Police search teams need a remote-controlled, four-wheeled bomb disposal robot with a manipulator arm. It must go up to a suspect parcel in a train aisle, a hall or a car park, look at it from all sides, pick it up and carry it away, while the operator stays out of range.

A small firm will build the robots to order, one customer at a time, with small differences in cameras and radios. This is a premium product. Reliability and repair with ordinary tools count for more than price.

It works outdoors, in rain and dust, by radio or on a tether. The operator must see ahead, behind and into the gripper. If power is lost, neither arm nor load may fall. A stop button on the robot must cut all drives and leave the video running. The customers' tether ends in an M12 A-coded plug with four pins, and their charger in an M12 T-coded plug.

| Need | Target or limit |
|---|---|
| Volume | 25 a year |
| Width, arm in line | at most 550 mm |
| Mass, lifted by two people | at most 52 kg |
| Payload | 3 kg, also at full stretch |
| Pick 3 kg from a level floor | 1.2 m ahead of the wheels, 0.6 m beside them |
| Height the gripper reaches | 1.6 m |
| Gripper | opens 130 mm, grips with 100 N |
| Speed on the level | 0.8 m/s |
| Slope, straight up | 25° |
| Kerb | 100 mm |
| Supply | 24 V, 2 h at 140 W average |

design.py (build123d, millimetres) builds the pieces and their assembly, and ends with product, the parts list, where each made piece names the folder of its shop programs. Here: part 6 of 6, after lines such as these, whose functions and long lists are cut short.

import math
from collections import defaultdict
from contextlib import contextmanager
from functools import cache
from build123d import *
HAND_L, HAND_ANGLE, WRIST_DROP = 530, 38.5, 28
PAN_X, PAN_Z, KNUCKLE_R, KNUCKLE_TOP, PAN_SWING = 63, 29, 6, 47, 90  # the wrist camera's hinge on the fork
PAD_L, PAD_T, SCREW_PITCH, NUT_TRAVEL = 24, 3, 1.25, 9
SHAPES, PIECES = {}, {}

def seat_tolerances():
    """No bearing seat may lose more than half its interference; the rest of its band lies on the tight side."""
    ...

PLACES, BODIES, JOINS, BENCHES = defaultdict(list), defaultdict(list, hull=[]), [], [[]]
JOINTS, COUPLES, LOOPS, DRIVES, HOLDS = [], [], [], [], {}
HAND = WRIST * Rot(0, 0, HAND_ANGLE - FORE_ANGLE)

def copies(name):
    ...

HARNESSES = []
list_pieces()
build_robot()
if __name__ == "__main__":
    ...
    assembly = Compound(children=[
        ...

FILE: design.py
        *copies("Carrier screw"),  # Carrier screw
        *copies("Elbow brake"),  # Elbow brake
        *copies("Elbow brake disc"),  # Elbow brake disc
        *copies("Rotor encoder ring"),  # Rotor encoder ring
        *copies("Elbow guard tube"),  # Elbow guard tube
        *copies("Elbow guard liner"),  # Elbow guard liner
        *copies("Elbow servo drive"),  # Elbow servo drive
        *copies("Socket screw"),  # Socket screw
        *copies("Forearm root"),  # Forearm root
        *copies("Forearm tube"),  # Forearm tube
        *copies("Forearm band"),  # Forearm band
        *copies("Torch bracket"),  # Torch bracket
        *copies("Torch rest"),  # Torch rest
        *copies("Torch holder"),  # Torch holder
        *copies("Torch"),  # Torch
        *copies("Torch screw"),  # Torch screw
        *copies("Reducing bush"),  # Reducing bush
        *copies("Outer tube"),  # Outer tube
        *copies("Grommet"),  # Grommet
        *copies("Wrist housing"),  # Wrist housing
        *copies("Worm wheel"),  # Worm wheel
        *copies("Bearing carrier"),  # Bearing carrier
        *copies("Wrist bearing inner ring"),  # Wrist bearing inner ring
        *copies("Wrist bearing outer ring"),  # Wrist bearing outer ring
        *copies("Worm"),  # Worm
        *copies("Worm shim"),  # Worm shim
        *copies("Worm bearing inner ring"),  # Worm bearing inner ring
        *copies("Worm bearing outer ring"),  # Worm bearing outer ring
        *copies("Worm cap"),  # Worm cap
        *copies("Flush screw"),  # Flush screw
        *copies("Wrist motor"),  # Wrist motor
        *copies("Wrist motor output"),  # Wrist motor output
        *copies("Motor disc"),  # Motor disc
        *copies("Gearmotor screw"),  # Gearmotor screw
        *copies("Cable guide"),  # Cable guide
        *copies("Wrist camera housing"),  # Wrist camera housing
        *copies("Wrist camera"),  # Wrist camera
        *copies("Camera bracket"),  # Camera bracket
        *copies("Camera screw"),  # Camera screw
        *copies("Pan bolt"),  # Pan bolt
        *copies("Pan nut"),  # Pan nut
        *copies("Wrist fork"),  # Wrist fork
        *copies("Wrist shaft"),  # Wrist shaft
        *copies("Wrist washer"),  # Wrist washer
        *copies("Wrist screw"),  # Wrist screw
        *copies("Pinch screw"),  # Pinch screw
        *copies("Hand cone"),  # Hand cone
        *copies("Roll motor"),  # Roll motor
        *copies("Roll motor output"),  # Roll motor output
        *copies("Grip fuse"),  # Grip fuse
        *copies("Slip ring stator"),  # Slip ring stator
        *copies("Slip ring rotor"),  # Slip ring rotor
        *copies("Rotor set screw, thread lock"),  # Rotor set screw, thread lock
        *copies("Stator pin"),  # Stator pin
        *copies("Hand barrel"),  # Hand barrel
        *copies("Roll head"),  # Roll head
        *copies("Roll spindle"),  # Roll spindle
        *copies("Roll bearing inner ring"),  # Roll bearing inner ring
        *copies("Roll bearing outer ring"),  # Roll bearing outer ring
        *copies("Spindle circlip"),  # Spindle circlip
        *copies("Camera pod"),  # Camera pod
        *copies("Camera rail"),  # Camera rail
        *copies("Pod screw"),  # Pod screw
        *copies("Grip motor"),  # Grip motor
        *copies("Grip motor output"),  # Grip motor output
        *copies("Gripper mount"),  # Gripper mount
        *copies("Grip motor screw"),  # Grip motor screw
        *copies("Lead screw"),  # Lead screw
        *copies("Opening bearing housing washer"),  # Opening bearing housing washer
        *copies("Opening bearing shaft washer"),  # Opening bearing shaft washer
        *copies("Thrust bearing shaft washer"),  # Thrust bearing shaft washer
        *copies("Thrust bearing housing washer"),  # Thrust bearing housing washer
        *copies("Palm"),  # Palm
        *copies("Lead nut"),  # Lead nut
        *copies("Finger"),  # Finger
        *copies("Finger pad"),  # Finger pad
        *copies("Link pin"),  # Link pin
        *copies("Finger link"),  # Finger link
        *copies("Finger pin"),  # Finger pin
        *copies("Belt gasket"),  # Belt gasket
        *copies("Motor gasket"),  # Motor gasket
        *copies("Root gasket"),  # Root gasket
        *copies("Belt cover"),  # Belt cover
        *copies("Cover screw"),  # Cover screw
        *copies("Motor cover"),  # Motor cover
        *copies("Root cover"),  # Root cover
        *copies("Root cover screw"),  # Root cover screw
        *copies("Elbow cap"),  # Elbow cap
        *copies("Cap screw"),  # Cap screw
        *copies("Camera lid"),  # Camera lid
        *copies("Lid screw"),  # Lid screw
        *copies("Switch box lid"),  # Switch box lid
        *copies("Box lid screw"),  # Box lid screw
        *copies("Cover gasket"),  # Cover gasket
        *copies("Cover spacer"),  # Cover spacer
        *copies("Cover top"),  # Cover top
        *copies("Near cover side"),  # Near cover side
        *copies("Corner foot"),  # Corner foot
        *copies("Far cover side"),  # Far cover side
        *copies("Breather"),  # Breather
        *copies("Foot screw, thread lock"),  # Foot screw, thread lock
    ])
    product = {
        "name": "Four-wheeled bomb disposal robot with flippers and manipulator arm",
        "yearly": 25,
        "pieces": {name: piece for name, piece in PIECES.items() if PLACES[name]},
        "bodies": BODIES,

        "joins": JOINS,
        "joints": JOINTS,
        "couples": COUPLES,
        "loops": LOOPS,
        "drives": DRIVES,
        # The controller keeps the arm off masts and cover, and limits the overturning moment, not the reach. From the joints' encoders, the links' masses and the load it sums the whole robot's
        # centre of mass, drops it along the tilt sensor's plumb line, and stops any move of arm, flippers or wheels that leaves less than 1.25 against tipping over the tyres or rollers on the ground.
        # From the hull's middle that is 171 mm to the side (tyres at 214; 100 N m), 225 mm to either end (axles at 281), and 460 mm over the nose with the front flippers down.
        # Whatever the fingers shut on counts as 3 kg until the shoulder's current has weighed it.
        # The reach from the turret that this leaves, picking from level ground with the hand plumb:    empty    1 kg     3 kg
        #   over the cover end, or over the nose with the front flippers down                           1.65 m   1.65 m   1.65 m
        #   over the nose, flippers stowed                                                              1.45 m   1.25 m   1.0 m
        #   to the side                                                                                 1.35 m   1.2 m    1.0 m
        "tools": [{"on": "Finger-1", "at": list((HAND * Pos(HAND_L - 12, PAD_T)).position), "payload_kg": 3}],
        "rolls": {"along": [1, 0, 0], "wheels": [[body, copy] for body, names in BODIES.items() for copy in names if copy.startswith("Tyre-")]},
        "harnesses": HARNESSES,
        "order": BENCHES[0],
        # Dowel holes are reamed through both pieces of a screwed-up pair, which then stays together; those of flipper hub and links are opened to their sliding size afterwards.
        # The bought flexspline's pilot holes are reamed to match its hub in the same way.
        "tolerances": seat_tolerances() | {"together": [["Flipper hub", "Flipper arm"], ["Turret column", "Shoulder housing"],
                                                        *(["Output hub", other] for other in ("Turret column", "Upper arm root", "Forearm root"))]},
        "show": [
            {"move": {"roll": 300, "grip": 2500, "wrist roll": 90, "shoulder": 30, "elbow": 10, "camera pan": PAN_SWING}, "seconds": 1.5},
            {"move": {"shoulder": 72, "elbow": -5, "wrist pitch": -40}, "seconds": 1.5},
            {"move": {"grip": 700}, "seconds": 0.7},
            {"move": {"shoulder": 20, "elbow": 10, "wrist pitch": -10, "wrist roll": 0, "front near flipper": 140}, "seconds": 1.5},
            {"move": {"turret": -170, "rear near flipper": 150, "roll": 0}, "seconds": 1.8},
        ],
        "spec": {"grams": 52000, "size": [None, 480, 1840], "volts": 24, "watts": 140, "run_hours": 2, "use": "outdoor"},
    }
